Subject: Walk-behind vacuum lifter for glass

Hello,

We set shopfronts, glazed façades and canopies, and we need a walk-behind vacuum lifter that one person can drive and steer. Crews now wait for a crane or carry panes by hand. We expect to take 60 machines a year.

It must carry 600 kg close in, set 250 kg with the glass 1,100 mm ahead of the front wheels, and hold 150 kg flat under a canopy 2,800 mm up. Panes start at 1,100 x 1,000 mm and come upright from racks. The machine must lean them from upright to flat, turn them edgewise to the direction of travel, and turn them a quarter turn in their own plane. For the last few centimetres we want 40 mm of sideways movement each way without driving, controlled by someone standing beside the glass.

Sites are rough, wet and dusty. The machine has to pass 1,000 mm openings, clear the ground by 120 mm, take a 600 kg pane up a 1:12 ramp and travel empty at 4 km/h. It may weigh 1,100 kg at most. Anything lifted off by hand for transport must stay under 25 kg.

It works indoors too, so no fumes and no trailing cable. Our fleet is 24 V, and this machine should be as well. It should last a day's normal setting work and recharge within 12 hours from a site socket. EN 13155 applies, including its rules for building sites.

The builder makes lifting and handling equipment. It has machining, fabrication and electronics assembly in house, and the usual outside foundries, moulders, forges, platers, spring makers and suppliers of hydraulics, drives and controls.

Please send us a design with a clear statement of what it meets and what it doesn't.

Regards,
Site equipment manager

---

**What the glass asks of the machine**

With the boom level and in, the pane is 823 mm ahead of the front axle, or 613 mm ahead of the tyres. 600 kg there tips with 600 × 0.823 = 494 kg·m. At full reach, 300 kg at 1,473 mm gives 442 kg·m. Two things follow: the reach must be adjustable, and the weight must sit far back. Boom and head must also hold their load if a hose fails.

**Reaching forward without falling forward**

| Choice | Taken | Rejected | Why |
|---|---|---|---|
| Balance | ballast at the rear | legs ahead of the front wheels | legs would reach 823 mm forward to stand under the pane, and a sill stops them |
| Reach | boom with 650 mm telescope | fixed long boom | 600 kg at the brief's reach, 1,310 mm from the axle, is 786 kg·m; with a tipping factor of 1.45, the extra 292 needs about 290 kg more ballast at 1.45 m, and the machine passes 1,100 kg |
| Boom power | one 1.5 kW hydraulic pack | electric screws | lift alone needs 45 kN, and each axis would carry its own motor and brake |
| Head joints | sealed helical actuators | worm slewing rings | a ring's motor stands beside it, where the cup stems swing past |
| Grip | four 360 mm cups | eight | only six fit on the smallest pane in straight rows, and eight double the stems and hoses |

Twelve ballast plates of 22.7 kg hook over a bar that runs through the mast. Their 272 kg at about 1.45 m gives 395 kg·m. Two stabilisers swing out for overhead and side loads; their rollers stand 15 mm over the floor and bear only when the machine leans.

**Force at each joint**

Cylinders are rated at 190 bar and relieved at 210 bar, except the telescope's push, which is relieved at 100 bar.

| Joint | Needed | Available |
|---|---|---|
| Drive, 1:12 with 600 kg | 1,570 kg × 9.81 × 0.083 = 1,280 N, plus rolling | 2 × 280 N·m / 0.21 m = 2,670 N for a minute |
| Brake, same ramp | 1,280 N | 10 N·m × 50 / 0.21 m = 2,380 N |
| Side shift | at most, with the rear tyres scrubbing, 750 kg × 9.81 × 0.8 = 5.9 kN | 9.3 kN |
| Lift | 600 × 9.81 × 2.04 m = 12 kN·m, plus about 3 for the boom | 73 kN × 0.33 m = 24 kN·m level; 20 on the shortest arm |
| Telescope | 600 kg and about 175 kg of boom and head, raised 50°: 775 kg × 9.81 × 0.77 = 5.9 kN, plus shoe friction | 14.3 kN |
| Tilt | 600 × 9.81 × 0.69 m = 4.1 kN·m; about 4.5 with the head | 4.9 kN·m |
| Swivel, axis level | 600 × 9.81 × 0.391 m = 2.3 kN·m; 2.4 with the frame | 2.5 kN·m |
| Rotation | depends on how centrally the pane is gripped | 560 N·m, so 95 mm off centre at 600 kg |

Steering is by hand, through a tiller, a column and a kingpin in two taper roller bearings. Whether one person can turn it with the rear wheels loaded must be worked out. The swivel's own bearings take 5 kN·m and the rotation's 2.3 kN·m; an upright 600 kg pane 263 mm from the rotation flange puts 1.55 kN·m on the latter.

**A boom that slides under load**

The inner tube, 114.3 × 76.2 × 7.94 mm, is pinned to the mast and the outer tube slides over it. Just ahead of the root cheeks, 600 kg bends the inner tube with 9.9 kN·m. Over a section modulus of about 76 cm³ that is 130 MPa, and about 150 MPa with the boom's own weight. S355, which yields at 355 MPa, carries this once; fatigue at the cheeks' welds must be worked out.

At full reach the loaded shoes are only 211 mm apart and carry an estimated 33 kN. At the outer tube's mouth they cradle the inner tube's corners, so the load goes into its side walls. At the inner tube's tip they sit over shims on the flat of the tube, between welded bars, and that seat is to be tested. A web between the tip cheeks stiffens the outer tube's open end against a swivelled pane.

**Holding glass by air**

Each cup seals 348 mm across, or 95,100 mm². Two separate circuits each serve two diagonal cups. At −0.67 bar and a friction of 0.5, four cups hold an upright pane with 12.7 kN, against 5.9 kN for 600 kg. One circuit holds 6.4 kN. On wet glass friction can fall to 0.2, and four cups then hold only 25.5 kN × 0.2 = 5.1 kN, less than 600 kg weighs, so the crew must wipe glass and cups dry before they grip a pane. EN 13155 asks for twice the load down to the alarm at −0.6 bar: one circuit then carries 290 kg dry and 115 kg wet. Stems float 15 mm either way on springs. Crossbars and cup holders index in 100 mm steps.

**Making sixty a year**

Castings and moulds would need tooling for every shape, so plate, bar and tube do nearly all the work.

| Pieces | Material | Process and what it asks |
|---|---|---|
| Mast cheeks, boom cheeks, shelf | S355 | laser-cut flat; pin seats bored or reamed after welding |
| Tub, rear wall | S235 | laser, brake; cut corners clear the bends |
| Hood, covers, deck | DC01, 2.66 mm | laser, brake |
| Boom tubes, beam, crossbars | S355 tube | sawn, drilled in jigs |
| Slide housings, kingpin, bearing housing | S355 | turned |
| Pins | 42CrMo4 | turned, hardened, ground |
| Shoes, pads, column bush | acetal | milled or turned |
| Ballast | S235, 31.75 mm | plasma-cut |

The chassis and grey boom pieces are powder-coated; head, cup frame and ballast are zinc-plated. Bearing and pin seats are masked, and so are threads under powder.

Bought in: transaxle with motor and brake, cylinders, rotary actuators, power pack, valves, cups, pumps, batteries, charger, controllers, foam-filled wheels and radio remote.

**Hoses across moving joints**

Sleeved bundles climb both sides of the mast, pass the pivot, one above it and one ahead of it, and hang in two loops that follow the telescope. Another loop crosses the tilt joint. Coiled hoses reach the cups. Vacuum and alarms stay live when the emergency stop drops the drive.

**Building and servicing it**

1. Weld, bore and coat the frames.
2. Fit the axle from below, then the steering.
3. Pin in the lift cylinder; fit tanks, pack, batteries and deck.
4. Slide the boom together and pin it to the mast.
5. Hang the ballast, then add head, links and cup frame.
6. Fit the stabilisers and front wheels, finish the hoses, test, and close the hood.

With the charger removed, the lift cylinder's lower pin comes out through a plugged hole in the tub. Without power, a screw lowers the boom and a hand pump raises it.

**Check against the brief**

| Target | Verdict |
|---|---|
| 600 kg close in | joints suffice, except the swivel with its axis level and glass over 22 mm thick; tipping factor estimated at 1.45, to be tested |
| 250 kg at 1,100 mm | 300 kg at 1,263 mm; tipping factor estimated at 1.36, to be tested |
| 150 kg at 2,800 mm | 200 kg at 3,190 mm with stabilisers out; to be tested |
| Smallest pane | met: cups close to 955 × 820 mm; their centre comes down to 676 mm, so a pane 1,000 mm high needs a rack at least 86 mm high |
| Pane movements | ranges met: 90° edgewise and 180° in plane each way; upright to flat, with the glass above the cups when the boom is raised 2° or more, and below them when it is lower; at 600 kg, gripped within 95 mm of the pane's centre, tilt has only 5% in hand, to be proved |
| 40 mm sideways | met: at least 50 mm each way; if the rear tyres grip, the machine also turns by up to 2.2° (50 mm over the 1,300 mm wheelbase), which the swivel corrects |
| Control beside the glass | met: radio remote |
| 1,000 mm openings | met: 865 mm, or 910 mm fully side-shifted, with the head swivelled edgewise |
| 120 mm clearance | met: 140 mm under the steering post |
| 1:12 ramp | force suffices; climbing time to be tested |
| 4 km/h | met: 5 km/h empty |
| 1,100 kg | estimated at 970 kg from its pieces, to be weighed |
| 25 kg pieces | met: 22.7 kg |
| 24 V, no fumes or cable | met |
| A day's work | to be tested |
| 12-hour charge | 115 Ah / 12 A = 9.6 h, plus the final phase; to be tested |
| Rain and dust | missed above 115 kg on wet glass, hence the wiping; heavier panes that can't be kept dry must also be slung; all else to be tested |
| EN 13155 on building sites | missed above 290 kg on cups alone, even with the glass wiped dry: one circuit must hold twice the load, so heavier panes are also slung from the main beam |

Some margins are too thin for release. Tilt has about 10% in hand and swivel about 5%; a grip 95 mm off centre leaves 5% and 3%, and glass over 22 mm thick uses up the swivel's, so the load chart must allow less with its axis level. With a 600 kg pane at the side, a front tyre carries an estimated 1,030 kg of its 1,050 kg rating, so the machine needs stronger front tyres. Braking with 300 kg at full reach is estimated at 1.56 m/s², and the rear wheels lift at 1.65. That is too close to tipping to accept, so the logic board, which reads the reach encoder and the vacuum valves' vent contacts, must block driving with a pane on the cups unless the telescope is in. The boom, not the wheels, then makes the last approach. This interlock isn't in the model yet, only a 2 km/h limit, and needs an early test. With 600 kg and the telescope in, braking is estimated at 1.3 m/s² and the rear wheels lift at 1.55, to be tested at every boom height. Down a 1:12 ramp with the pane ahead, 1.4 of the 1.55 is used, so the pane must stay uphill until the brake is softened. The outer tube's wall reaches an estimated 235 MPa under a swivelled pane, against a yield of 355; its fatigue is open too. Long ramps are limited by the motor's one-minute peak.

design.py (build123d, millimetres) builds the pieces and their assembly, and ends with product, the parts list, where each made piece names the folder of its shop programs. Its other words: bodies: what moves as one, the first standing still; joins: how the copies of a body hold; joints: a tree, each at 0 in the pose drawn; stops: copies that meet at the end of a range; loops: pins that close a linkage; rolls: how it runs on the floor; springs: their two ends; cables: drawn only; order: each copy with the way it comes from, and how far; show: about six seconds of the product at work; along: threaded on before the wire is fixed; yearly: how many are made in a year; spec: the ratings, loads, sizes and flows of such a product; drives: what moves each axis; tools: tool points with their payload; harnesses: wires and cables with their ends, holds and runs, cut to length. Part 1 of 6:

FILE: design.py
"""Walk-behind glazing robot, 600 kg: hydraulic boom, three-axis head, four vacuum cups. +x is rearward, the origin lies under the front axle."""

import math

from build123d import *


# Sheet and plate gauges
SHIM, SHEET, PLATE_5, PLATE_6, PLATE_8, PLATE_10, PLATE_13, PLATE_19, PLATE_32 = 1.21, 2.66, 4.76, 6.35, 7.94, 9.53, 12.7, 19.05, 31.75
SHEET_BEND, PLATE_BEND, BULKHEAD_BEND = 3, 8, 20
EDGE_BREAK = 0.3  # on the cut edges that a hand meets, where a piece is too large to tumble
CLEAR = {3: 3.4, 6: 6.6, 8: 9, 10: 11, 12: 13.5}
PIN_PLAY, KEEPER_BITE, SLOT_PLAY, CLINCH_HOLE, PANEL_HOLE, SHIM_RING = 0.05, 5, 0.15, 8.7, 22.3, 1
PORT_PITCH, UNION_L = 32, 14  # between hydraulic ports, so that a spanner passes round each 19 mm union
SIDES = (-1, 1)  # left, right

BOOM_ANGLE, TILT_ANGLE, SWIVEL_ANGLE, FRAME_ANGLE = 31, 53, 5, 2

# Wheels and drive axle
TRACK, FRONT_R, FRONT_W, FRONT_RIM = 700, 210, 165, 107
TWIN, REAR_R, REAR_W, REAR_RIM = 224, 172, 125, 82
HUB_IN, HUB_FACE, HUB_OUT, HUB_PILOT, RIM_DISC = 280, 344, 349, 58, 4
WHEEL_CIRCLE, SHAFT_D, KEY_W, KEY_L, KEYWAY, HUB_WASHER = 100, 40, 12, 50, 3.3, 6
AXLE_TUBE, AXLE_END, SIDE_SHIFT, GEAR_CASE_Y = 55, 275, 50, (35, 115)
SLIDEWAY, SLIDEWAY_Y, SLIDE_PLAY, SLIDE_BUSH, WIPER = 65, (122, 274), 0.3, 30, 5  # the play lets each bush lean 0.55 degrees with its welded plate
SLIDE_BORE, SLIDE_SPIGOT, SLIDE_DEPTH, SLIDE_FLANGE, SLIDE_CIRCLE = 75, 85, 35, 12, 108
MOTOR_AT, TORQUE_ROD_AT, SHIFT_AT, NOSE_TIE_AT = (165, 240), (58, 298), (150, 340), (-66, 256)
TORQUE_SCREWS, TORQUE_EYE, TORQUE_RECESS = [(78, 205), (78, 250), (172, 225), (172, 285)], 34, (42, 3.7)
LUG_REACH, CLEVIS, BAR_D = 25, 20.4, 25.4

# Body
BODY_FRONT, BODY_REAR, BODY_Y, FLOOR, TUB_TOP = 270, 1105, 308, 166, 433
FLOOR_TOP = FLOOR + PLATE_6
BULKHEAD_X, BULKHEAD_TOP, REAR_WALL_X = 278, 401, 1048
SPINE_TOP = BULKHEAD_TOP - PLATE_10
NOSE_Y = 208
NOSE_IN = NOSE_Y - PLATE_13
SHIFT_BASE_Y, SHIFT_ROD_Y = LUG_REACH - NOSE_IN, GEAR_CASE_Y[1] - LUG_REACH
NOSE_TOP = [(-90, 268), (100, 365), (266, 400)]
NOSE_BOTTOM = [(-90, 262), (-90, 154), (120, 154), (266, 168)]
HOOD_LINE = [(268, 404), (545, 574), (880, 574), (1000, 440)]
HOOD_SEAM, HOOD_SLOT = 408, 84
HOOD_SCREWS = [(x, 421) for x in (345, 660, 975)]
HANDLE_AT, HANDLE_SCREWS = (648, 521), [(x, y) for x in (-57, 57) for y in (-22, 22)]
TRAY_H, CASE_S, CASE_SCREWS = 18, 198, [(x, y) for x in (-100, 100) for y in (-110, 110)]
CANISTER_X, CANISTER_SCREWS = 660, [(x, y) for x in (-58, 58) for y in (-70, 70)]
STABILISER_AT, STABILISER_LEAN, STABILISER_BAR, STABILISER_L, STABILISER_TAIL, LOCK_R, LOCK_PULL = (412, 362, 206), 25, 38.1, 348, 30, 40, 80
EAR_LAND = 4  # of each ear's root: it lies flat on the tub, under the groove for the weld
ROLLER_D, ROLLER_W, ROLLER_RISE, ROLLER_PILOT = 100, 34.4, 6, 15  # swung out, the roller stands upright 15 over the floor: 5 to 9 with the rated pane, and it bears only when the machine leans
ISOLATOR_AT, ISOLATOR_D, ISOLATOR_SCREWS, ACCESS_HOLE = (765, 345), 50, [(-35, 0), (35, 0)], 32

# Mast, ballast and steering
MAST_IN = 65
MAST_OUT = MAST_IN + PLATE_13
PIVOT, LIFT_BASE, STEER_X = (1220, 1000), (968, 210), 1300
LIFT_HOLE, MAINS_HOLE, SHIFT_HOLE, EARTH_AT, HOSE_HOLE, CABLE_HOLE = (975, 470), (1085, 410), (-112, 332), (1112, 520), 45, 20
MOTOR_WINDOW, MOTOR_WINDOW_Z = (122, 106, 23), 300
MAST_WEB = [(1070, 640), (1158, 825)]
SHELF = 375
SHELF_TOP = SHELF + PLATE_13
MAST_TOP, COLUMN_D, COLUMN_WALL, COLUMN_FOOT, COLUMN_TOP, TILLER_Z = 1075, 38.1, 4, 480, 1164, 1132
COLUMN_BOLTS, COLUMN_HOLE = (512, 1142), 1000
STEER_HOUSING, STEER_CIRCLE, BEARING_LOW, BEARING_HIGH, BEARING_T, LEG_TOP = 358, 114, 368, 445, 19.75, 310
KINGPIN_SEAT = 94
STOP_POST = 19.05
TILLER_BOSS, TILLER_BEND, TILLER_R, TILLER_RUNS, TILLER_TUBE, STEERING_LOCK = 63.5, 28, 115, (30, 62, 80), (38.1, 50.8, 3, 6), 80
ARM_X, ARM_Z, ARM_SIZE, ARM_END, APRON_X, PEG_AT, PEG_END = 1272, 518, 88.9, 272, 1296, (1388, 655), 286
ARM_TUBE, WEIGHTS_A_SIDE, WEIGHT_IN = (ARM_SIZE, ARM_SIZE, 4.8, 9), 6, MAST_OUT
WEIGHT_OUT, WEIGHT_WASHER, WEIGHT_BOLT = WEIGHT_IN + WEIGHTS_A_SIDE * PLATE_32, 2.5, (1330, 652)  # the bolt locks the plates to the mast
WEIGHT_Z, HOOK_SLOPE, HOOK_L = (396, 748), 40, 85
CONSOLE_X, CONSOLE_Z, CONSOLE_SCREWS = 1450, (925, 1030), [(1345, 945), (1345, 1010)]
FILTER_AT, REEL_AT, RECEIVER_AT = (1412, 918), (1098, 668), (1130, 650)
REEL_GLAND, REEL_EARTH, GLAND_THREAD, GLAND_L = (20, -38, -28), (14, -82, 16), 20, 24  # the mains lead leaves the reel's back and stays inside the mast
STOP_AT = (1408, 1003)  # on the console's right flank, clear of the tiller
KEY_AT, ALARM_AT, RELEASE_AT = (-45, 1003), (0, 950), [(-52, 950), (52, 950)]
TRANSMITTER_AT, MAGNET, MAGNETS = (1465, 190), (20, 3), [(-60, 0), (60, 0)]  # parked on the right ballast

# Under the hood
BATTERY_AT, BATTERY, STRAP_Y, STRAP_W, STRAP_PAD, STRAP_SCREW, RAIL_W = (540, 192), (330, 173, 220), 228, 40, 2, 188, 10  # BCI group 31
BATTERY_PLAY = 1.5  # a side
TANK_X, TANK_L, TANK_D, TANK_WALL, TANK_Z, TANK_PORT, HOSE_HOLE_X = 384, 380, 88.9, 2, (234, 331), 13.16, 806
SOCKET_D, SOCKET_L = 19, 12
VACUUM_HALF, PUMP_PORT_X, CUP_PORT_X, VACUUM_VALVE_L, PUSH_IN_L = 18, 24, 50, 96, 18
PACK_AT, PACK_SCREWS = (895, -198), [(x, y) for x in (-100, 100) for y in (-86, 86)]
PUMP_AT, PUMP_SCREWS = [(790, 235), (885, 235)], [(-32, 0), (32, 0)]
CHARGER_AT, CHARGER_SCREWS = (990, 200), [(0, -80), (0, 80)]
DECK_X, DECK_Y = (345, 822), 105
DECK_TOP = SPINE_TOP + SHEET
DECK_SCREWS = [(x, s * (MAST_IN + PLATE_13 / 2)) for x in (360, 490, 800) for s in SIDES]
CONTROLLER_AT, CONTROLLER_SCREWS = (435, 0), [(x, y) for x in (-62, 62) for y in (-48, 48)]
CONTACTOR_AT, FUSE_AT, BUSBAR_AT, STUD, SWITCHGEAR_SCREWS = (560, -34), (560, 45), (560, -86), 42, [(-34, 0), (34, 0)]
BOARD_AT, BOARD, BOARD_HOLES, STANDOFF = (714, 0), (140, 100, 1.6), [(x, y) for x in (-65, 65) for y in (-45, 45)], 10
GUARD_SCREWS = [(-97, 0), (97, 0)]
KEY_BUS, RUN_BUS = ("KEY", "GND", "CANH", "CANL"), ("RUN", "GND", "CANH", "CANL")
BOARD_PLUGS = {  # x, side of the board, rows, nets from pin 1 onward; sockets that take the same plug have the same nets
    "J1": (-51, 1, 1, ("+24V", "GND")),
    "J2": (-26, 1, 1, ("+24V_B", "PUMP_B", "+24V_A", "PUMP_A")),
    "J3": (-3, 1, 2, tuple(net for c in "AB" for net in (f"+24V_{c}", f"HOLD_{c}", f"VAC_{c}", "RELEASE", "VENT", f"OPEN_{c}", f"+24V_{c}", f"CUP_{c}"))),
    "J4": (18.8, 1, 2, (*KEY_BUS, "ARMED", "RUN")), "J5": (36, 1, 1, (None, *RUN_BUS)), "J6": (52, 1, 2, KEY_BUS),
    "J7": (-45, -1, 1, (*RUN_BUS, "READY", "COIL")), "J8": (0, -1, 1, (None, *RUN_BUS)),
    "J9": (45, -1, 2, ("+24V_CTL", "KEY", "ARMED", "ALARM", "+24V_ALARM", "PERMIT", "VENT", "RELEASE")),
    "J10": (-39.5, 1, 2, ("RUN", "READY"))}
PEG_REACH = {4: 2.35, 5: 3.85, 6: 5.35, 8: 8.35}  # of the Micro-Fit sockets, by their ways in a row

# Boom: u runs forward from the pivot, v upward
TUBE_V, INNER_U, INNER, OUTER_U, OUTER = 24, (50, 1320), (114.3, 76.2, 7.94, 12), (364, 1320), (152.4, 101.6, 7.94, 12)
INNER_SIDE, OUTER_SIDE = INNER[1] / 2, OUTER[1] / 2
CHEEK_OUT = OUTER_SIDE + PLATE_10
LIFT_PIN, TELESCOPE_PIN, TILT_BASE, ROCKER_PIN, TILT_PIN = (322, -96), (130, 40), (650, -107), (1342, 40), (1410, -32)
SHOE, SHOE_T, TIP_PAD_U, MOUTH_PAD_U, RUN_OUT_U, GREASE_HOLE = (60, 72, 4), 9.6, 1276, 415, 572, 6
SHOE_STOP, MOUTH_BAR, BAR_SCREWS, SHOE_PLAY, SHOE_NOSE = (10, 50), (16, 70), [(0, w) for w in (-23, 0, 23)], 0.2, 6
PAD_D, PAD_T, PAD_HOLE, PLUG_HOLE, PLUG_L, PLUG_SCREWS = 44, 3.5, 28, 40.5, 11.5, [(0, -34), (0, 34)]
GREASE_PORT, PORT_WASHER, PIN_PLATE_L, PIN_FLAT = (560, TUBE_V), 4, 38, 8.5
LIFT_BOSS, BASE_BOSS = (57.15, 24), (44.45, 12.7)  # inside the cheeks, at the lift's rod pin and the tilt's base pin: diameter, length
SHOE_CRADLE, NOTCH_D = INNER[1] + 0.4, 2 * (SHOE_NOSE + SHOE_PLAY)
TIP_WEB_GAP, TIP_WEB_V, TIP_WEB_NOTCH = 4, (-52, 10), (62, 30, 5)  # ahead of the tubes' ends; lower and upper edge; width, depth and radius
PIVOT_BOSS, TILT_BOSS, CRANK_BOSS = 125, 96, 104
VALVE_SEAT, VALVE_U, VALVE_SCREWS = 116, 299, [(u, w) for u in (-8, 168) for w in (-48, 48)]
VALVE_INLET, VALVE_END, VALVE_HALF, VALVE_H, VALVE_DRIVER = 34, 12, 40, 62, 14
REACH_SENSOR_SCREWS, INCLINOMETER_AT = [(343, -58), (343, 98)], (70, -20)
ROCKER, COUPLER, CRANK, CRANK_ANGLE, LINK_R = 222, 175, 143, -34, 24
COUPLER_IN = CRANK_BOSS / 2 + 0.4
ROCKER_IN = COUPLER_IN + PLATE_13 + PLATE_5 + 0.3

# Cylinders: bore, rod, tube, closed length, stroke, pin, eye, width of base eye, width of rod eye, bare rod when closed; their ends are the axes' stops
LIFT_RAM = (70, 35, 80, 609, 367, 30, 56, 128, 21, 53)
LIFT_EYE, LIFT_BALL = (35, 82), (40, 25)  # the rod's eye with its spherical bearing GE 35, which floats 1.6 each way on the pin: pin, eye; face and width of the ball
TELESCOPE_RAM = (45, 30, 55, ROCKER_PIN[0] - TELESCOPE_PIN[0], 650, 25, 40, 58, 100, 8)
TELESCOPE_CAP, TELESCOPE_PORTS = 70, (56, 30)  # the cap that holds its valve; ports from the base pin
TILT_RAM = (60, 30, 70, 511, 363, 25, 42, 75, CRANK_BOSS, 14)
SHIFT_RAM = (32, 20, 40, SHIFT_ROD_Y - SHIFT_BASE_Y - SIDE_SHIFT, 2 * SIDE_SHIFT, 16, 30, 19.6, 19.6, 8)

# Head: n runs from the tilt pin toward the pane, h along the swivel axis
BRACKET_IN, BRACKET_N, SWIVEL_N, SWIVEL_D, SWIVEL_H = 33, 145, 242, 160, (-135, 165)
SWIVEL_SCREWS = [(h, w) for h in (-118, -42, 42) for w in (-17, 17)]  # class 12.9, 120 N m
SWIVEL_DOWELS, DOWEL = [(-100, 0), (24, 0)], (16, 28)  # they take the swivelled pane's 2400 N m with 19 kN each
ROTATOR_H, ROTATOR_D, ROTATOR_N, ROTATOR_FOOT = 275, 135, (140, 370), 14
ROTATOR_SCREWS = [(n, w) for n in (198, 330) for w in (-80, 80)]
FLANGE_CIRCLE, PILOT = 104, 40
TILT_SENSOR_AT, HOSE_PITCH = (37, -25), 28

# Cup frame: z runs from the rotator's flange toward the pane
BEAM, BEAM_L, BEAM_SLEEVE, CROSSBAR, CROSSBAR_L, CROSSBAR_X = 50.8, 1480, 60.325, 44.45, 1180, 355
BEAM_Z = PLATE_13 + BEAM / 2
CROSSBAR_Z = BEAM_Z + (BEAM_SLEEVE + CROSSBAR) / 2
CUP_SLEEVE, CUP_Y, GUIDE_D, GUIDE_Z, STEM_D, SPRING_L, CUP_D, CUP_H, CUP_PORT = 53.975, 330, 31, (70, 150), 19.9, 52, 360, 50, 70
CUP_X = CROSSBAR_X + (CUP_SLEEVE + GUIDE_D) / 2
STEM_COLLAR, STEM_FLATS, STEM_STUD, STUD_SHANK, CUP_LOCK = (38.1, 8), 32, (20, 24), 5, (21.4, 39, 3.4)
CUP_Z, CUP_FITTING = GUIDE_Z[1] + SPRING_L + STEM_COLLAR[1] + CUP_LOCK[2], -6
STEM_Z = GUIDE_Z[0] - SPRING_L
CUP_FLOAT, STOP_D = 15, 23.8
STOP_L = SPRING_L - CUP_FLOAT
END_BOLT, KNOB_X, KNOB_STUD = 18, 58, 16
INDEX_HOLE, INDEX_STEPS = 7.2, (-100, 0, 100, 200)  # for the dog points of the star knobs


# Places

def polar(radius, angle, about=(0, 0)):
    return about[0] + radius * math.cos(math.radians(angle)), about[1] + radius * math.sin(math.radians(angle))


def ring(diameter, count, start=0):
    return [polar(diameter / 2, start + 360 * k / count) for k in range(count)]


def shifted(points, by):
    return [(x + by[0], y + by[1]) for x, y in points]


def heading(a, b):
    return math.degrees(math.atan2(b[1] - a[1], b[0] - a[0]))


def aim(a, b, z=0):
    """At a, with x toward b."""
    return Pos(*a, z) * Rot(0, 0, heading(a, b))


def facing(point, way):
    """At the point, with z along way."""
    return Plane(point, z_dir=way).location


def flank(s, x, y, z):
    """On the left or right flank, with z outward and x rearward."""
    return Pos(x, s * y, z) * Rot(-90 * s, 0, 0)


def both_faces(point, w):
    """On both sides of a link, with z outward."""
    return [Pos(*point, -w) * Rot(180, 0, 0), Pos(*point, w)]


def plate_pair(inside, thickness):
    return [Pos(0, 0, -inside - thickness), Pos(0, 0, inside)]


def on_edge(a, b, share, lift=0):
    """On the side outline's edge from a to b, with z square to it, on its left."""
    angle = heading(a, b)
    x, z = polar(lift, angle + 90, polar(share * math.dist(a, b), angle, a))
    return Pos(x, 0, z) * Rot(0, -angle, 0)


def spot(place, *point):
    return [round(v, 3) for v in (place * Pos(*point)).position]


def way(place, *vector):
    return [round(v, 6) for v in (place * Pos(*vector)).position - place.position]


SIDE_VIEW = Rot(90, 0, 0)
BOOM = Plane((PIVOT[0], 0, PIVOT[1]), x_dir=(-1, 0, 0), z_dir=(0, 1, 0)).location * Rot(0, 0, BOOM_ANGLE)
HEAD = BOOM * Pos(*TILT_PIN) * Rot(0, 0, TILT_ANGLE)
SWIVEL = HEAD * Pos(SWIVEL_N, SWIVEL_H[1], 0) * Rot(-90, 0, 0)
WRIST = HEAD * Pos(SWIVEL_N, 0, 0) * Rot(0, SWIVEL_ANGLE, 0) * Pos(-SWIVEL_N, 0, 0)
ADAPTER = WRIST * Pos(SWIVEL_N, SWIVEL_H[1], 0) * Rot(-90, 0, 0)
ROTATOR = WRIST * Pos(ROTATOR_N[1], ROTATOR_H, 0) * Rot(0, 90, 0)
FRAME = ROTATOR * Rot(0, 0, FRAME_ANGLE)
CRANK_PIN = polar(CRANK, TILT_ANGLE + CRANK_ANGLE, TILT_PIN)
DIAGONAL = math.dist(ROCKER_PIN, CRANK_PIN)
KNEE = polar(ROCKER, heading(ROCKER_PIN, CRANK_PIN) - math.degrees(math.acos((ROCKER**2 + DIAGONAL**2 - COUPLER**2) / (2 * ROCKER * DIAGONAL))), ROCKER_PIN)
LIFT_TOP = tuple(spot(BOOM, *LIFT_PIN)[::2])
LIFT_CYLINDER, TILT_CYLINDER = SIDE_VIEW * aim(LIFT_BASE, LIFT_TOP), BOOM * aim(TILT_BASE, KNEE)
LIFT_OUT, TILT_OUT = math.dist(LIFT_BASE, LIFT_TOP) - LIFT_RAM[3], math.dist(TILT_BASE, KNEE) - TILT_RAM[3]
SHIFT_CYLINDER, SHIFT_EYE = (Plane((SHIFT_AT[0], y, SHIFT_AT[1]), x_dir=(0, -s, 0), z_dir=(1, 0, 0)).location for s, y in zip(SIDES, (SHIFT_BASE_Y, SHIFT_ROD_Y)))
FRONT_WHEELS = [flank(s, 0, 0, FRONT_R) for s in SIDES]
REAR_WHEELS = [flank(s, STEER_X, 0, REAR_R) for s in SIDES]
REAR_BEARINGS, REAR_HUB_END = (75, 120), 143
STRAPS = [Pos(BATTERY_AT[0], s * STRAP_Y, FLOOR_TOP) for s in SIDES]
STABILISERS = [Pos(STABILISER_AT[0], s * STABILISER_AT[1], STABILISER_AT[2]) * Rot(-s * STABILISER_LEAN, 0, 0) for s in SIDES]
EAR_GAP, STOP_DOWEL = STABILISER_BAR / 2 + 0.3, STABILISER_BAR / 2 + 4
EAR_OUT = EAR_GAP + PLATE_13
ROLLER_SEAT = Pos(STABILISER_L, 0, 0) * Rot(0, 90 - STABILISER_LEAN, 0) * Pos(-ROLLER_RISE, 0, 0)
SLOPE = on_edge(*HOOD_LINE[:2], 0)
CASE = SLOPE * Pos(CASE_S, 0, TRAY_H)
COVER_SCREWS = [(*NOSE_TOP[:2], 0.2), (*NOSE_TOP[:2], 0.85), (*NOSE_TOP[1:], 0.7)]
PAN_SCREWS = [(*NOSE_BOTTOM[1::-1], 0.55), (*NOSE_BOTTOM[2:0:-1], 0.2), (*NOSE_BOTTOM[:1:-1], 0.2)]
TILLER_DROP = 2 * TILLER_R * (1 - math.cos(math.radians(TILLER_BEND))) + TILLER_RUNS[1] * math.sin(math.radians(TILLER_BEND))
TILLER_L = TILLER_RUNS[0] + TILLER_RUNS[2] + 2 * TILLER_R * math.sin(math.radians(TILLER_BEND)) + TILLER_RUNS[1] * math.cos(math.radians(TILLER_BEND))
TILLER = Pos(STEER_X + TILLER_BOSS / 2, 0, TILLER_Z)
TILLER_HEAD = TILLER * Pos(TILLER_L, 0, -TILLER_DROP)
STEERING_STOPS = [polar((TILLER_TUBE[1] + STOP_POST) / 2, s * (STEERING_LOCK + 90), polar(48, s * STEERING_LOCK)) for s in SIDES]
VALVE = BOOM * Pos(VALVE_U, VALVE_SEAT + PLATE_6, 0) * Rot(-90, 0, 0)
PANEL = Plane.YZ.offset(CONSOLE_X).location
PAD_FACES = [Pos(0, TUBE_V, 0) * Rot(90 * k, 0, 0) * Pos(0, 0, INNER[1 - k % 2] / 2) for k in range(4)]
PAD_GAP, SHOE_GAP = ((OUTER[k] - INNER[k]) / 2 - OUTER[2] for k in (1, 0))
TIP_PADS, TIP_SHOES = ([face * Pos(TIP_PAD_U, 0, 0) for face in PAD_FACES[k::2]] for k in (0, 1))  # on the inner tube
MOUTH_PLUGS = [face * Pos(MOUTH_PAD_U, 0, PAD_GAP + OUTER[2]) for face in PAD_FACES[::2]]  # on the outer tube
MOUTH_SHOES = [face * Pos(MOUTH_PAD_U, 0, SHOE_GAP) for face in PAD_FACES[1::2]]  # inside the outer tube
SHOE_STOPS, MOUTH_BARS = ([shoe * Rot(0, 0, turn) * Pos((SHOE[0] + bar[0]) / 2 + SHOE_PLAY, 0, 0) for shoe in shoes for turn in (0, 180)] for shoes, bar in ((TIP_SHOES, SHOE_STOP), (MOUTH_SHOES, MOUTH_BAR)))
RUN_OUT_STOPS = [face * Pos(RUN_OUT_U, 0, SHOE_GAP) for face in PAD_FACES[1::2]]
SHOE_NOTCHES = [(s * (SHOE[0] / 2 + SHOE_PLAY + SHOE_NOSE / 3), 0) for s in SIDES]
BOOM_NIPPLES = [face * Pos(u, 0, SHOE_GAP + OUTER[2]) for face, u in zip(PAD_FACES[1::2], (MOUTH_PAD_U, TIP_PAD_U - TELESCOPE_RAM[4]))]  # at the two shoes that carry
KEPT_PINS = [(SIDE_VIEW * Pos(*PIVOT) * Rot(0, 0, 180), 40, MAST_OUT), (SIDE_VIEW * Pos(*LIFT_BASE), 30, MAST_OUT), (BOOM * Pos(*LIFT_PIN) * Rot(180, 0, 90), LIFT_EYE[0], OUTER_SIDE)]
KEEPERS = [place * Pos(0, d / 2 - KEEPER_BITE, grip) for place, d, grip in KEPT_PINS]
KEEPER_SCREWS, TILT_KEEPER_SCREWS = [(-22, 14), (22, 14)], [(-16, 13), (16, 13)]
TILT_AXLE = BOOM * Pos(*TILT_PIN) * Rot(0, 0, 90)
TILT_KEEPER = TILT_AXLE * Pos(0, 30 / 2 - KEEPER_BITE, CHEEK_OUT)
APRON_BARS = [Pos(APRON_X - PLATE_6 - 5, s * 195, SHELF_TOP) * Rot(0, 0, 90) for s in SIDES]
LINK_GRIP, CRANK_GRIP = ROCKER_IN + PLATE_13, COUPLER_IN + PLATE_13
END_PLAY, LOCK_SEAT = 0.4, 24
FLANGE_SCREWS = [p for p in ring(FLANGE_CIRCLE, 16, 11.25) if abs(p[1]) > 40]
CROSSBARS = [FRAME * Rot(0, 0, turn) * Pos(CROSSBAR_X, 0, 0) for turn in (0, 180)]
HOLDERS = [bar * Pos(0, s * CUP_Y, 0) for bar in CROSSBARS for s in SIDES]
STEMS = [holder * Pos(CUP_X - CROSSBAR_X, 0, 0) for holder in HOLDERS]
CUPS = [stem * Pos(0, 0, CUP_Z) * Rot(0, 0, turn) for stem, turn in zip(STEMS, (180, 250, 150, 160))]
DISTRIBUTOR = BOOM * Pos(880, TUBE_V + OUTER[0] / 2, 0) * Rot(-90, 0, 0)
DISTRIBUTOR_SCREWS = [(0, -32), (0, 32)]


def beside(frame, point, w, angle, outward=1):
    """On a side plate's face at w, with x along the angle and z off the face."""
    return frame * Pos(*point, w) * Rot(0, 0, angle) * Rot(180 * (w * outward < 0), 0, 0)


def on_boom(u, v, w, angle):
    return BOOM * Pos(u, v, w) * Rot(-90, 0, angle)


def on_drum(angle, h):
    """On the swivel actuator, from its front toward the right, with z outward and x along it."""
    return Rot(0, 0, -angle) * Pos(SWIVEL_D / 2, 0, h - SWIVEL_H[1]) * Rot(0, 90, 0)


CLIP_EAR, CLIP_BAND, CLIP_TAB = 10, 2.8, 2.2
CLIPS = {  # the copy that carries it, its size, its place under the bundle
    **{f"shift {k + 1}": ("Mast cheek-1", 18, beside(SIDE_VIEW, (x, 366), MAST_OUT, 180)) for k, x in enumerate((450, 700, 870))},
    **{f"{name} {k + 1}": (f"Mast cheek-{j + 1}", 6, beside(SIDE_VIEW, point, -SIDES[j] * MAST_IN, angle + 180 * j, -1))
       for j, name in enumerate(("console", "tiller")) for k, (point, angle) in enumerate((((900, 420), 5), ((1130, 530), 40), ((1340, 780), 65)))},
    **{f"left {k + 1}": ("Mast cheek-1", 48, beside(SIDE_VIEW, point, MAST_OUT, angle)) for k, (point, angle) in enumerate((((1145, 480), 230), ((1226, 660), 250), ((1288, 850), 256)))},
    **{f"right {k + 1}": ("Mast cheek-2", 35, beside(SIDE_VIEW, point, -MAST_OUT, angle)) for k, (point, angle) in enumerate((((1100, 440), 25), ((1236, 700), 95)))},
    "receiver clip": ("Mast cheek-2", 8, beside(SIDE_VIEW, (1020, 415), -MAST_OUT, 25)),
    "boom bus": ("Mast cheek-2", 6, beside(SIDE_VIEW, (930, 360), -MAST_OUT, 0)),
    "left 4": ("Valve plate-1", 48, on_boom(212, VALVE_SEAT + PLATE_6, -32, 180)),
    "left 5": ("Root cheek-1", 48, beside(BOOM, (275, 20), -OUTER_SIDE, 260)),
    "right 3": ("Root cheek-2", 35, beside(BOOM, (175, 0), OUTER_SIDE, 240)),
    "right 4": ("Root cheek-2", 48, beside(BOOM, (285, 45), OUTER_SIDE, 90)),
    "sensor": ("Root cheek-1", 6, beside(BOOM, (215, 55), -OUTER_SIDE, 240)),
    "left 6": ("Sleeve cheek-1", 48, beside(BOOM, (500, 70), -CHEEK_OUT, 75)),
    "right 5": ("Sleeve cheek-2", 48, beside(BOOM, (500, 70), CHEEK_OUT, 255)),
    "left 7": ("Outer boom-1", 20, on_boom(730, TUBE_V + OUTER[0] / 2, -13, 0)),
    "right 6": ("Outer boom-1", 25, on_boom(690, TUBE_V + OUTER[0] / 2, 10, 180)),
    "right 7": ("Outer boom-1", 35, beside(BOOM, (1100, 36), OUTER_SIDE, -12)),
    "head 1": ("Swivel actuator case-1", 25, SWIVEL * on_drum(0, -68)),
    "head 2": ("Swivel actuator case-1", 18, SWIVEL * on_drum(62, 45) * Rot(0, 0, 25)),
}
CLIP_SCREWS = [place * Pos(0, size / 2 + CLIP_EAR, 0) for _, size, place in CLIPS.values()]


def clip_holes(piece, frame):
    """Where the clips' screws stand on a piece, in the frame in which it is drawn."""
    return [frame.inverse() * screw for (host, _, _), screw in zip(CLIPS.values(), CLIP_SCREWS) if host.startswith(piece)]


def flat(places):
    return sorted({tuple(spot(place, 0, 0)[:2]) for place in places})


# Sketches and features that many pieces share

def outline(*corners):
    """A polygon; a third number rounds that corner."""
    with BuildSketch() as sketch:
        Polygon(*[c[:2] for c in corners], align=None)
        for x, y, radius in (c for c in corners if len(c) == 3):
            fillet(sketch.vertices().sort_by_distance((x, y, 0))[0], radius)
    return sketch.sketch


def wrapped(*circles):
    """The outline of a band drawn anticlockwise round circles (x, y, radius)."""
    pairs = list(zip(circles, circles[1:] + circles[:1]))
    normals = [heading(a, b) - math.degrees(math.acos((a[2] - b[2]) / math.dist(a[:2], b[:2]))) for a, b in pairs]
    with BuildSketch() as sketch:
        with BuildLine():
            for (a, b), start, end in zip(pairs, normals, normals[1:] + normals[:1]):
                Line(polar(a[2], start, a), polar(b[2], start, b))
                ThreePointArc(polar(b[2], start, b), polar(b[2], start + (end - start) % 360 / 2, b), polar(b[2], end, b))
        make_face()
    return sketch.sketch


def folded(thickness, radius, *path):
    """The section of a bent sheet: one face follows the path, and the metal lies on its left."""
    angles = [heading(a, b) for a, b in zip(path, path[1:])]
    near, far = [path[0]], [polar(thickness, angles[0] + 90, path[0])]
    for corner, before, after in zip(path[1:], angles, angles[1:]):
        turn = (after - before + 180) % 360 - 180
        near.append((*corner, radius + thickness * (turn > 0)))
        far.append((*polar(thickness / math.cos(math.radians(turn / 2)), before + turn / 2 + 90, corner), radius + thickness * (turn < 0)))
    return outline(*near, path[-1], polar(thickness, angles[-1] + 90, path[-1]), *far[::-1])


def hollow_section(width, height, wall, radius):
    with BuildSketch() as sketch:
        RectangleRounded(width, height, radius)
        RectangleRounded(width - 2 * wall, height - 2 * wall, radius - wall, mode=Mode.SUBTRACT)
    return sketch.sketch


def lathe_profile(*corners):
    """Half a section from (diameter, z) corners, to revolve about z."""
    return Plane.XZ * outline(*[(c[0] / 2, *c[1:]) for c in corners])


def holes(diameter, *points):
    with Locations(*points):
        Circle(diameter / 2, mode=Mode.SUBTRACT)


def drum(diameter, start, end, mode=Mode.ADD):
    axis = Vector(end) - Vector(start)
    with Locations(facing(start, axis)):
        Cylinder(diameter / 2, axis.length, align=(Align.CENTER, Align.CENTER, Align.MIN), mode=mode)


def bore(diameter, start, end):
    drum(diameter, start, end, Mode.SUBTRACT)


def block(x, y, z, radius=0, mode=Mode.ADD):
    """A box between pairs of limits, with rounded edges."""
    box = Solid.make_box(x[1] - x[0], y[1] - y[0], z[1] - z[0], Plane((x[0], y[0], z[0])))
    add(box.fillet(radius, box.edges()) if radius else box, mode=mode)


def plate_rim(plate):
    """The outline of a flat plate, on both of its faces."""
    faces = plate.faces().sort_by(Axis.Z)
    return faces[0].outer_wire().edges() + faces[-1].outer_wire().edges()


def sheet_rim(sheet, thickness):
    """The edges of a cut or folded sheet, but for the short ones across it."""
    return sheet.edges().filter_by(lambda edge: abs(edge.length - thickness) > 0.01)


def sawn_ends(tube, axis):
    faces = tube.faces().sort_by(axis)
    return faces[0].edges() + faces[-1].edges()


def break_edges(edges, size):
    """A size of 0 leaves them as the laser cuts them."""
    if size:
        chamfer(edges, size)


def sleeve(inside, outside, length, edge=0.0, start=0.0):
    with BuildPart() as part:
        with BuildSketch(Plane.XY.offset(start)):
            Circle(outside / 2)
            if inside:
                Circle(inside / 2, mode=Mode.SUBTRACT)
        extrude(amount=length)
        if edge:
            chamfer(part.edges().filter_by(GeomType.CIRCLE), edge)
    return part.part


# Chassis weldment

def make_tub(edge=EDGE_BREAK):
    with BuildPart() as tub:
        with BuildSketch(Plane.YZ.offset(BODY_FRONT)):
            add(folded(PLATE_6, PLATE_BEND, (-BODY_Y, TUB_TOP), (-BODY_Y, FLOOR), (BODY_Y, FLOOR), (BODY_Y, TUB_TOP)))
        extrude(amount=BODY_REAR - BODY_FRONT)
        with BuildSketch(Plane.XZ):  # under the hood's slope
            Polygon((BODY_FRONT, BULKHEAD_TOP), (BODY_FRONT + 56, TUB_TOP), (BODY_FRONT, TUB_TOP), align=None)
        extrude(amount=BODY_Y, both=True, mode=Mode.SUBTRACT)
        with BuildSketch(Plane.XY.offset(FLOOR)):
            with Locations((BODY_REAR, 0)):
                RectangleRounded(2 * (BODY_REAR - REAR_WALL_X - 14), 520, 15)  # swing of the rear wheels
        extrude(amount=PLATE_6, mode=Mode.SUBTRACT)
        break_edges(sheet_rim(tub, PLATE_6), edge)
        with BuildSketch(Plane.XY.offset(FLOOR)):
            with Locations(*FLOOR_SCREWS):
                Circle(3)
        extrude(amount=PLATE_6, mode=Mode.SUBTRACT)
        with BuildSketch(Plane.XZ):
            with Locations(*HOOD_SCREWS):
                Circle(3)
        extrude(amount=BODY_Y, both=True, mode=Mode.SUBTRACT)
        with BuildSketch(Plane.XZ):  # in the right wall: the isolator, and the way for the drill and the pin of the lift cylinder
            with Locations(ISOLATOR_AT):
                Circle(ISOLATOR_D / 2 + 0.5)
                with Locations(*ISOLATOR_SCREWS):
                    Circle(3)
            with Locations(LIFT_BASE):
                Circle(ACCESS_HOLE / 2)
        extrude(amount=-BODY_Y, mode=Mode.SUBTRACT)
        mouths = tub.edges().filter_by(lambda e: e.is_closed and round(e.radius, 2) == 3)
        break_edges(mouths.group_by(Axis.Z)[0] + mouths.group_by(Axis.Y)[0] + mouths.group_by(Axis.Y)[-1], edge)  # the M6 holes are countersunk outside
    return tub.part


STRAP_SCREWS = [(BATTERY_AT[0] + e * STRAP_SCREW, s * STRAP_Y) for s in SIDES for e in SIDES]
TANK_SCREWS = [(x, y) for x in (TANK_X - 36, TANK_X + TANK_L + 36) for y in (-44, 44)]
UNIT_SCREWS = [*shifted(PACK_SCREWS, PACK_AT), *[p for at in PUMP_AT for p in shifted(PUMP_SCREWS, at)], *shifted(CHARGER_SCREWS, CHARGER_AT)]
FLOOR_SCREWS = STRAP_SCREWS + TANK_SCREWS + UNIT_SCREWS
WALL_Y = BODY_Y - PLATE_6


def wall_outline(top):
    """Across the tub; the cut corners clear its bends and drain it."""
    return outline((12 - WALL_Y, FLOOR_TOP), (WALL_Y - 12, FLOOR_TOP), (WALL_Y, FLOOR_TOP + 12), (WALL_Y, top), (-WALL_Y, top), (-WALL_Y, FLOOR_TOP + 12))


def make_bulkhead():
    with BuildPart() as wall:
        with BuildSketch(Plane.XZ):
            add(folded(PLATE_10, BULKHEAD_BEND, (58, BULKHEAD_TOP), (0, BULKHEAD_TOP), (0, FLOOR_TOP)))
        extrude(amount=WALL_Y, both=True)
        with BuildSketch(Plane.YZ):
            add(wall_outline(BULKHEAD_TOP))
            with Locations((0, MOTOR_WINDOW_Z)):
                RectangleRounded(*MOTOR_WINDOW, mode=Mode.SUBTRACT)  # motor cables
            holes(HOSE_HOLE, SHIFT_HOLE)  # side shift hoses
        extrude(amount=58, mode=Mode.INTERSECT)
    return wall.part


def make_rear_wall(edge=EDGE_BREAK):
    with BuildPart() as wall:
        extrude(wall_outline(SHELF_TOP), PLATE_6)
        break_edges(plate_rim(wall), edge)
    return wall.part


def make_tub_doubler():  # takes the stabiliser's moment to the bulkhead
    front = BULKHEAD_X + PLATE_10
    with BuildPart() as doubler:
        with BuildSketch():
            add(outline((front, 188), (480, 188, 10), (480, 290, 20), (420, 368, 20), (front, 368)))
            with Locations((STABILISER_AT[0] + 8, STABILISER_AT[2] + 26)):
                SlotOverall(70, 24, mode=Mode.SUBTRACT)  # welded round, behind the ears
        extrude(amount=PLATE_13)
    return doubler.part


def make_nose_side(edge=EDGE_BREAK):
    with BuildPart() as side:
        with BuildSketch():
            add(outline((*NOSE_BOTTOM[1], 10), *NOSE_BOTTOM[2:], (BODY_FRONT, FLOOR_TOP), (BULKHEAD_X, FLOOR_TOP), (BULKHEAD_X, 384), *NOSE_TOP[::-1]))
            holes(SLIDE_SPIGOT + 0.4, (0, FRONT_R))
            with Locations((0, FRONT_R - 40)):
                Rectangle(SLIDEWAY + 1, 80, mode=Mode.SUBTRACT)  # the axle goes in from below
            holes(10, *shifted(SLIDE_SCREWS, (0, FRONT_R)))
            holes(CLEAR[12], TORQUE_ROD_AT)
        extrude(amount=PLATE_13)
        break_edges(plate_rim(side), edge)
        with Locations(*[Pos(0, 0, PLATE_13 / 2) * SIDE_VIEW.inverse() * on_edge(*screw) for screw in COVER_SCREWS + PAN_SCREWS]):
            Cylinder(3, 2 * 12, mode=Mode.SUBTRACT)
            Cylinder(2.5, 2 * 16, mode=Mode.SUBTRACT)
    return side.part


SLIDE_SCREWS = [polar(SLIDE_CIRCLE / 2, a) for a in (-30, 30, 150, 210)]


def make_nose_tie():
    return sleeve(0, BAR_D, 2 * NOSE_IN, start=-NOSE_IN)


def make_shift_lug():  # two make a clevis
    with BuildPart() as lug:
        with BuildSketch():
            add(outline((-LUG_REACH, -18), (16, -16, 12), (16, 16, 12), (-LUG_REACH, 18)))
            holes(16.5, (0, 0))
        extrude(amount=PLATE_10)
    return lug.part


def make_mast_cheek(edge=EDGE_BREAK):
    front = BULKHEAD_X + PLATE_10
    with BuildPart() as cheek:
        with BuildSketch():
            add(outline((front, FLOOR_TOP), (REAR_WALL_X, FLOOR_TOP), (REAR_WALL_X, SHELF_TOP), (1375, SHELF_TOP), (1422, 620, 60), (1422, 700, 60), (1365, 800, 80),
                        (1365, 1096, 20), (1232, 1096, 20), (1168, 1020, 50), (1168, 880, 100), (1018, 565, 40), (900, 545, 30), (830, SPINE_TOP, 10), (front + BULKHEAD_BEND, SPINE_TOP), (front, SPINE_TOP - BULKHEAD_BEND)))
            holes(40, PIVOT)
            holes(30, LIFT_BASE)
            holes(BAR_D + 0.4, PEG_AT)
            holes(12, WEIGHT_BOLT)
            holes(HOSE_HOLE, *[(HOSE_HOLE_X, z) for z in TANK_Z], LIFT_HOLE)  # vacuum and lift hoses
            holes(GLAND_THREAD, MAINS_HOLE)  # M20 x 1.5 for a conduit gland
            holes(26, *shifted([REEL_GLAND[:2]], REEL_AT))
            holes(8, REEL_AT, *[tuple(spot(keeper, *p)[::2]) for keeper in KEEPERS[:2] for p in KEEPER_SCREWS])
            holes(6, EARTH_AT, *CONSOLE_SCREWS, *shifted(RECEIVER_SCREWS, RECEIVER_AT), *flat(clip_holes("Mast cheek", SIDE_VIEW)))
        extrude(amount=PLATE_13)
        break_edges(plate_rim(cheek), edge)
        for x, _ in DECK_SCREWS[::2]:
            bore(6, (x, SPINE_TOP, PLATE_13 / 2), (x, SPINE_TOP - 12, PLATE_13 / 2))
            bore(5, (x, SPINE_TOP, PLATE_13 / 2), (x, SPINE_TOP - 16, PLATE_13 / 2))
    return cheek.part


RECEIVER_SCREWS = [(0, -55), (0, 55)]


def make_mast_web():
    with BuildPart() as web:
        with BuildSketch():
            Rectangle(math.dist(*MAST_WEB), 2 * MAST_IN, align=(Align.MIN, Align.CENTER))
        extrude(amount=PLATE_6)
    return web.part


def make_mast_top():
    with BuildPart() as top:
        with BuildSketch():
            with Locations((8, 0)):
                Rectangle(96, 2 * MAST_IN)
            holes(44, (0, 0))
        extrude(amount=PLATE_13)
    return top.part


def make_steering_stop():
    return sleeve(0, STOP_POST, 40)


def make_shelf(edge=EDGE_BREAK):
    front = REAR_WALL_X + PLATE_6 - STEER_X
    half = [(front, 95), (-110, 95, 40), (-30, ARM_END, 15), (85, ARM_END, 15)]
    with BuildPart() as shelf:
        with BuildSketch():
            add(outline(*[(c[0], -c[1], *c[2:]) for c in half], *half[::-1]))
            holes(95.4, (0, 0))
            holes(8, *ring(STEER_CIRCLE, 6), *flat(Pos(-STEER_X, 0) * bar * Pos(*p) for bar in APRON_BARS for p in KEEPER_SCREWS))
        extrude(amount=PLATE_13)
        break_edges(plate_rim(shelf), edge)
    return shelf.part


def make_ballast_arm():
    with BuildPart() as arm:
        extrude(hollow_section(*ARM_TUBE), ARM_END - MAST_OUT)
    return arm.part


def make_ballast_apron():
    with BuildPart() as apron:
        with BuildSketch():
            Rectangle(ARM_END - MAST_OUT, ARM_Z - SHELF_TOP, align=Align.MIN)
        extrude(amount=PLATE_6)
    return apron.part


def make_ballast_peg():
    return sleeve(0, BAR_D, 2 * PEG_END, EDGE_BREAK, -PEG_END)


def make_ballast_plate(edge=EDGE_BREAK):
    """Hooks over the peg from behind, and leans on the apron."""
    top, back, (low, high) = ARM_Z + ARM_SIZE + 2, ARM_X + ARM_SIZE + 2, WEIGHT_Z
    chin = ARM_Z - 8 - (back - APRON_X) * math.tan(math.radians(HOOK_SLOPE))
    with BuildPart() as plate:
        with BuildSketch():
            add(outline((APRON_X, low, 20), (1555, low, 45), (1643, high, 40), (1285, high, 30), (1285, top, 8), (back, top), (back, ARM_Z - 8, 5), (APRON_X, chin, 12)))
            add(wrapped((*PEG_AT, 13), (*polar(-HOOK_L, HOOK_SLOPE + 7, PEG_AT), 25)), mode=Mode.SUBTRACT)  # the hook's mouth
            with Locations((1487, high - 50)):
                SlotOverall(132, 39, mode=Mode.SUBTRACT)
        extrude(amount=PLATE_32)
        break_edges(sheet_rim(plate, PLATE_32), edge)
        with Locations(WEIGHT_BOLT):
            Hole(CLEAR[12] / 2)
    return plate.part


def stabiliser_ear(height, bevelled):
    """The root is bevelled from both faces, so that one ear serves left and right."""
    lean = math.radians(STABILISER_LEAN)
    root = (STABILISER_AT[1] - BODY_Y + (height + EAR_LAND) * math.sin(lean)) / math.cos(lean)
    with BuildPart() as ear:
        with BuildSketch():
            add(outline((-42, root), (-22, -58, 14), (20, -58, 14), (58, -16, 14), (58, root)))
            holes(16.5, (0, 0))
            holes(10.2, (LOCK_R, 0), (0, -LOCK_R))
            holes(8, (STOP_DOWEL, STOP_DOWEL))
        extrude(amount=PLATE_13 / 2, both=True)
        if bevelled:
            for s in SIDES:
                split(bisect_by=Plane((0, root, s * (PLATE_13 / 2 - EAR_LAND)), z_dir=(0, *polar(1, s * STABILISER_LEAN))), keep=Keep.BOTTOM)
    return ear.part


def make_upper_ear(bevelled=True):
    return stabiliser_ear(EAR_GAP, bevelled)


def make_lower_ear(bevelled=True):
    return stabiliser_ear(-EAR_OUT, bevelled)


def make_stabiliser_arm():
    with BuildPart() as arm:
        with BuildSketch(Plane.YZ.offset(-STABILISER_TAIL)):
            Rectangle(STABILISER_BAR, STABILISER_BAR)
        extrude(amount=STABILISER_L + 2 * STABILISER_TAIL)
        split(bisect_by=Plane(ROLLER_SEAT), keep=Keep.BOTTOM)
        chamfer(sawn_ends(arm, Axis.X), EDGE_BREAK)
        Hole(16.5 / 2)
        with Locations((LOCK_R, 0)):
            Hole(10.1 / 2)
        seat = lathe_profile((0, ROLLER_PILOT), (16, ROLLER_PILOT), (16, 0), (12, -1.2), (12, -21), (10.2, -21), (10.2, -26), (0, -26))  # the screw's shoulder is let in
        with Locations(ROLLER_SEAT * Pos(0, 0, -ROLLER_PILOT)):
            add(revolve(seat, Axis.Z, mode=Mode.PRIVATE), mode=Mode.SUBTRACT)
    return arm.part


def make_stabiliser_roller():
    with BuildPart() as roller:
        revolve(lathe_profile((16.3, 0), (ROLLER_D - 8, 0), (ROLLER_D, 4), (ROLLER_D, ROLLER_W - 4), (ROLLER_D - 8, ROLLER_W), (16.3, ROLLER_W)), Axis.Z)
    return roller.part


# Covers

def nose_sheet(thickness, radius, path, screws, edge):
    with BuildPart() as sheet:
        with BuildSketch(Plane.XZ):
            add(folded(thickness, radius, *path))
        extrude(amount=NOSE_Y, both=True)
        break_edges(sheet_rim(sheet, thickness), edge)
        with Locations(*[on_edge(*screw) * Pos(0, s * (NOSE_Y - PLATE_13 / 2), 0) for screw in screws for s in SIDES]):
            Cylinder(CLEAR[6] / 2, 4 * thickness, mode=Mode.SUBTRACT)
    return sheet.part


def make_nose_cover(edge=EDGE_BREAK):
    return nose_sheet(SHEET, SHEET_BEND, NOSE_TOP, COVER_SCREWS, edge)


def make_nose_pan(edge=EDGE_BREAK):
    return nose_sheet(SHEET, SHEET_BEND, NOSE_BOTTOM[::-1], PAN_SCREWS, edge)


def make_hood_top(edge=EDGE_BREAK):
    with BuildPart() as hood:
        with BuildSketch(Plane.XZ):
            add(folded(SHEET, SHEET_BEND, *HOOD_LINE[::-1]))
        extrude(amount=BODY_Y, both=True)
        with BuildSketch(Plane.XY.offset(HOOD_SEAM)):
            with Locations((HOOD_LINE[2][0] + 80, 0)):
                RectangleRounded(220, 2 * HOOD_SLOT, 15)  # for the mast and lift cylinder
        extrude(amount=200, mode=Mode.SUBTRACT)
        break_edges(sheet_rim(hood, SHEET), edge)
        with BuildSketch(Plane.XY.offset(HOOD_SEAM)):
            with Locations(*shifted(CANISTER_SCREWS, (CANISTER_X, 0))):
                Circle(CLINCH_HOLE / 2)
        extrude(amount=200, mode=Mode.SUBTRACT)
    return hood.part


def make_hood_side(edge=EDGE_BREAK):
    with BuildPart() as side:
        with BuildSketch():
            add(outline((HOOD_LINE[0][0] + 7, HOOD_SEAM, 1), (HOOD_LINE[3][0], HOOD_SEAM, 3), HOOD_LINE[3], (*HOOD_LINE[2], 6), (*HOOD_LINE[1], 6)))
            holes(7.5, *HOOD_SCREWS)
            holes(CLINCH_HOLE, *shifted(HANDLE_SCREWS, HANDLE_AT))
            with Locations(HANDLE_AT):
                RectangleRounded(96, 52, 4, mode=Mode.SUBTRACT)
        extrude(amount=SHEET)
        break_edges(plate_rim(side), edge)
    return side.part


def make_case_tray(edge=EDGE_BREAK):
    with BuildPart() as tray:
        with BuildSketch(Plane.YZ.offset(-155)):
            add(folded(SHEET, SHEET_BEND, (152, -TRAY_H), (152, 0), (-152, 0), (-152, -TRAY_H)))
        extrude(amount=275)
        break_edges(sheet_rim(tray, SHEET), edge)
        with Locations(*CASE_SCREWS):
            Hole(CLINCH_HOLE / 2)
    return tray.part

def make_console():
    y, (low, high) = MAST_OUT + SHEET, CONSOLE_Z
    with BuildPart() as console:
        with BuildSketch(Plane.XY.offset(low)):
            add(folded(SHEET, SHEET_BEND, (1330, -y), (CONSOLE_X, -y), (CONSOLE_X, y), (1330, y)))
        extrude(amount=high - low)
        with BuildSketch(Plane.XZ):  # roof
            add(folded(SHEET, SHEET_BEND, (CONSOLE_X, high), (CONSOLE_X, high + 9), (1385, high + 9)))
        extrude(amount=y - 9, both=True)
        with BuildSketch(Plane.XZ):
            with Locations(*CONSOLE_SCREWS):
                Circle(7.5 / 2)
            with Locations(*shifted(FILTER_SCREWS, FILTER_AT)):
                Circle(CLINCH_HOLE / 2)
        extrude(amount=y, both=True, mode=Mode.SUBTRACT)
        with BuildSketch(Plane(PANEL)):
            with Locations(KEY_AT, ALARM_AT, *RELEASE_AT):
                Circle(PANEL_HOLE / 2)  # IEC 60947-5-1 panel holes
        extrude(amount=-SHEET, mode=Mode.SUBTRACT)
        bore(PANEL_HOLE, (STOP_AT[0], 0, STOP_AT[1]), (STOP_AT[0], y, STOP_AT[1]))
    return console.part


FILTER_SCREWS, FILTER_PORTS = [(-12, 44), (12, 44)], (-3, 23)


# Front axle

SLIDE_NIPPLE = facing((0, SLIDE_SPIGOT / 2, WIPER + 3.5 - SLIDE_DEPTH), (0, 1, 0))


def make_slide_housing():  # holds a bush and a grease chamber between two wipers
    with BuildPart() as housing:
        revolve(lathe_profile((SLIDE_BORE, 1 - SLIDE_DEPTH), (SLIDE_BORE + 1, -SLIDE_DEPTH), (SLIDE_SPIGOT - 2, -SLIDE_DEPTH), (SLIDE_SPIGOT, 1 - SLIDE_DEPTH), (SLIDE_SPIGOT, 0), (130, 0), (130, SLIDE_FLANGE - 1), (128, SLIDE_FLANGE),
                              (SLIDE_BORE + 1, SLIDE_FLANGE), (SLIDE_BORE, SLIDE_FLANGE - 1)), Axis.Z)
        with Locations(*SLIDE_SCREWS):
            Hole(CLEAR[10] / 2)
        bore(6, spot(SLIDE_NIPPLE, 0, 0), spot(SLIDE_NIPPLE, 0, 0, -10))
    return housing.part


def make_axle_sleeve():  # the ground slideway, bonded on the axle's tube with retaining compound
    return sleeve(AXLE_TUBE + 0.1, SLIDEWAY - SLIDE_PLAY, SLIDEWAY_Y[1] - SLIDEWAY_Y[0], 0.8)


def make_torque_plate():  # on the gear case: it rides on the torque rod, and the shift cylinder pushes it
    with BuildPart() as plate:
        with BuildSketch():
            add(outline((60, 183, 15), (192, 211, 15), (192, 364, 15), (112, 364, 30), (26, 316, 24)))
            holes(TORQUE_EYE, TORQUE_ROD_AT)
            holes(CLEAR[10], *TORQUE_SCREWS)
        extrude(amount=PLATE_13)
        bore(TORQUE_RECESS[0], (*TORQUE_ROD_AT, PLATE_13), (*TORQUE_ROD_AT, PLATE_13 - TORQUE_RECESS[1]))
    return plate.part


def make_torque_bush():  # held in the plate between its sunk flange and a circlip
    (root, width), inside, seat, flange, shoulder = GROOVES[TORQUE_EYE], BAR_D + 0.4, TORQUE_EYE + 0.05, TORQUE_RECESS[0] - 0.8, TORQUE_RECESS[1] - PLATE_13
    with BuildPart() as bush:
        revolve(lathe_profile((inside, -11.5), (inside + 2, -12.5), (flange - 1, -12.5), (flange, -12), (flange, shoulder), (seat, shoulder), (seat, END_PLAY), (root, END_PLAY), (root, END_PLAY + width), (seat, END_PLAY + width),
                              (seat, 4.7), (seat - 1.6, 5.5), (inside + 2, 5.5), (inside, 4.5)), Axis.Z)
    return bush.part


def make_torque_rod():  # from quenched and tempered bar, bent with 280 MPa at peak drive; shimmed to the gap between the nose's sides
    half = NOSE_IN - SHIM_RING
    with BuildPart() as rod:
        Cylinder(BAR_D / 2, 2 * half)
        for s in SIDES:
            bore(12, (0, 0, s * half), (0, 0, s * (half - 22)))
            bore(10.2, (0, 0, s * half), (0, 0, s * (half - 28)))
    return rod.part


def make_wheel_hub():
    face, end = HUB_FACE - HUB_IN, HUB_OUT - HUB_IN
    with BuildPart() as hub:
        revolve(lathe_profile((SHAFT_D, 2), (SHAFT_D + 4, 0), (64, 0), (66, 1), (66, face - 17), (72, face - 14), (125, face - 14), (125, face - 1), (123, face), (HUB_PILOT, face), (HUB_PILOT, end - 1), (HUB_PILOT - 2, end), (SHAFT_D, end)), Axis.Z)
        block((0, SHAFT_D / 2 + KEYWAY), (-KEY_W / 2, KEY_W / 2), (0, end), mode=Mode.SUBTRACT)  # keyway DIN 6885
        with Locations(*ring(WHEEL_CIRCLE, 5)):
            Hole(6)
    return hub.part


# Steering

def make_steering_housing():  # seats for two 30208 bearings
    seat = 79.95
    flange, low, high, top = SHELF - STEER_HOUSING, BEARING_LOW + BEARING_T - STEER_HOUSING, BEARING_HIGH - STEER_HOUSING, COLUMN_FOOT + 12 - STEER_HOUSING
    with BuildPart() as housing:
        revolve(lathe_profile((seat, 1), (82, 0), (130, 0), (132, 1), (132, flange), (95, flange), (95, top - 1), (93, top), (82, top), (seat, top - 1), (seat, high), (71, high), (71, low), (seat, low)), Axis.Z)
        with Locations(*ring(STEER_CIRCLE, 6)):
            Hole(CLEAR[8] / 2)
    return housing.part


TAB_SLOT = (6.35, 17.3, BEARING_HIGH + BEARING_T - BEARING_LOW)  # width, floor, start


def make_kingpin():  # z = 0 under the lower bearing; thread M40 x 1.5 and slot for a KM 8 nut with its MB 8 washer
    foot, neck, top = LEG_TOP - BEARING_LOW, COLUMN_FOOT - BEARING_LOW, COLUMN_BOLTS[0] + 20 - BEARING_LOW
    with BuildPart() as pin:
        revolve(lathe_profile((0, foot - 15), (22.9, foot - 15), (24.9, foot - 14), (24.9, foot), (50, foot), (50, -1), (48, 0), (40, 0), (40, KINGPIN_SEAT), (39.95, KINGPIN_SEAT + 2), (39.95, neck - 1.5), (37, neck), (29.7, neck), (29.7, top - 1), (27.7, top), (0, top)), Axis.Z)
        bore(10.2, (-20, 0, top - 20), (20, 0, top - 20))
        with BuildSketch(Plane.YZ.offset(TAB_SLOT[1])):
            SlotCenterPoint((0, neck), (0, TAB_SLOT[2]), TAB_SLOT[0])
        extrude(amount=5, mode=Mode.SUBTRACT)
    return pin.part


def make_steering_post():
    with BuildPart() as leg:
        with BuildSketch(Plane.XY.offset(-32)):
            Rectangle(TILLER_BOSS, TILLER_BOSS)
        extrude(amount=LEG_TOP - REAR_R + 32)
        bore(34, (0, -40, 0), (0, 40, 0))
        bore(25, (0, 0, LEG_TOP - REAR_R), (0, 0, LEG_TOP - REAR_R - 17))
    return leg.part


def make_rear_axle():  # seats for 6205 bearings
    shoulder, end = REAR_BEARINGS[0], REAR_BEARINGS[1] + 14.5
    half = [(0, end - 34), (10.2, end - 31), (10.2, end - 25), (12, end - 25), (12, end), (23, end), (25, end - 1), (25, shoulder), (31.9, shoulder), (33.9, shoulder - 1)]
    with BuildPart() as axle:
        revolve(lathe_profile(*[(d, -z) for d, z in half], *half[::-1]), Axis.Z)
    return axle.part
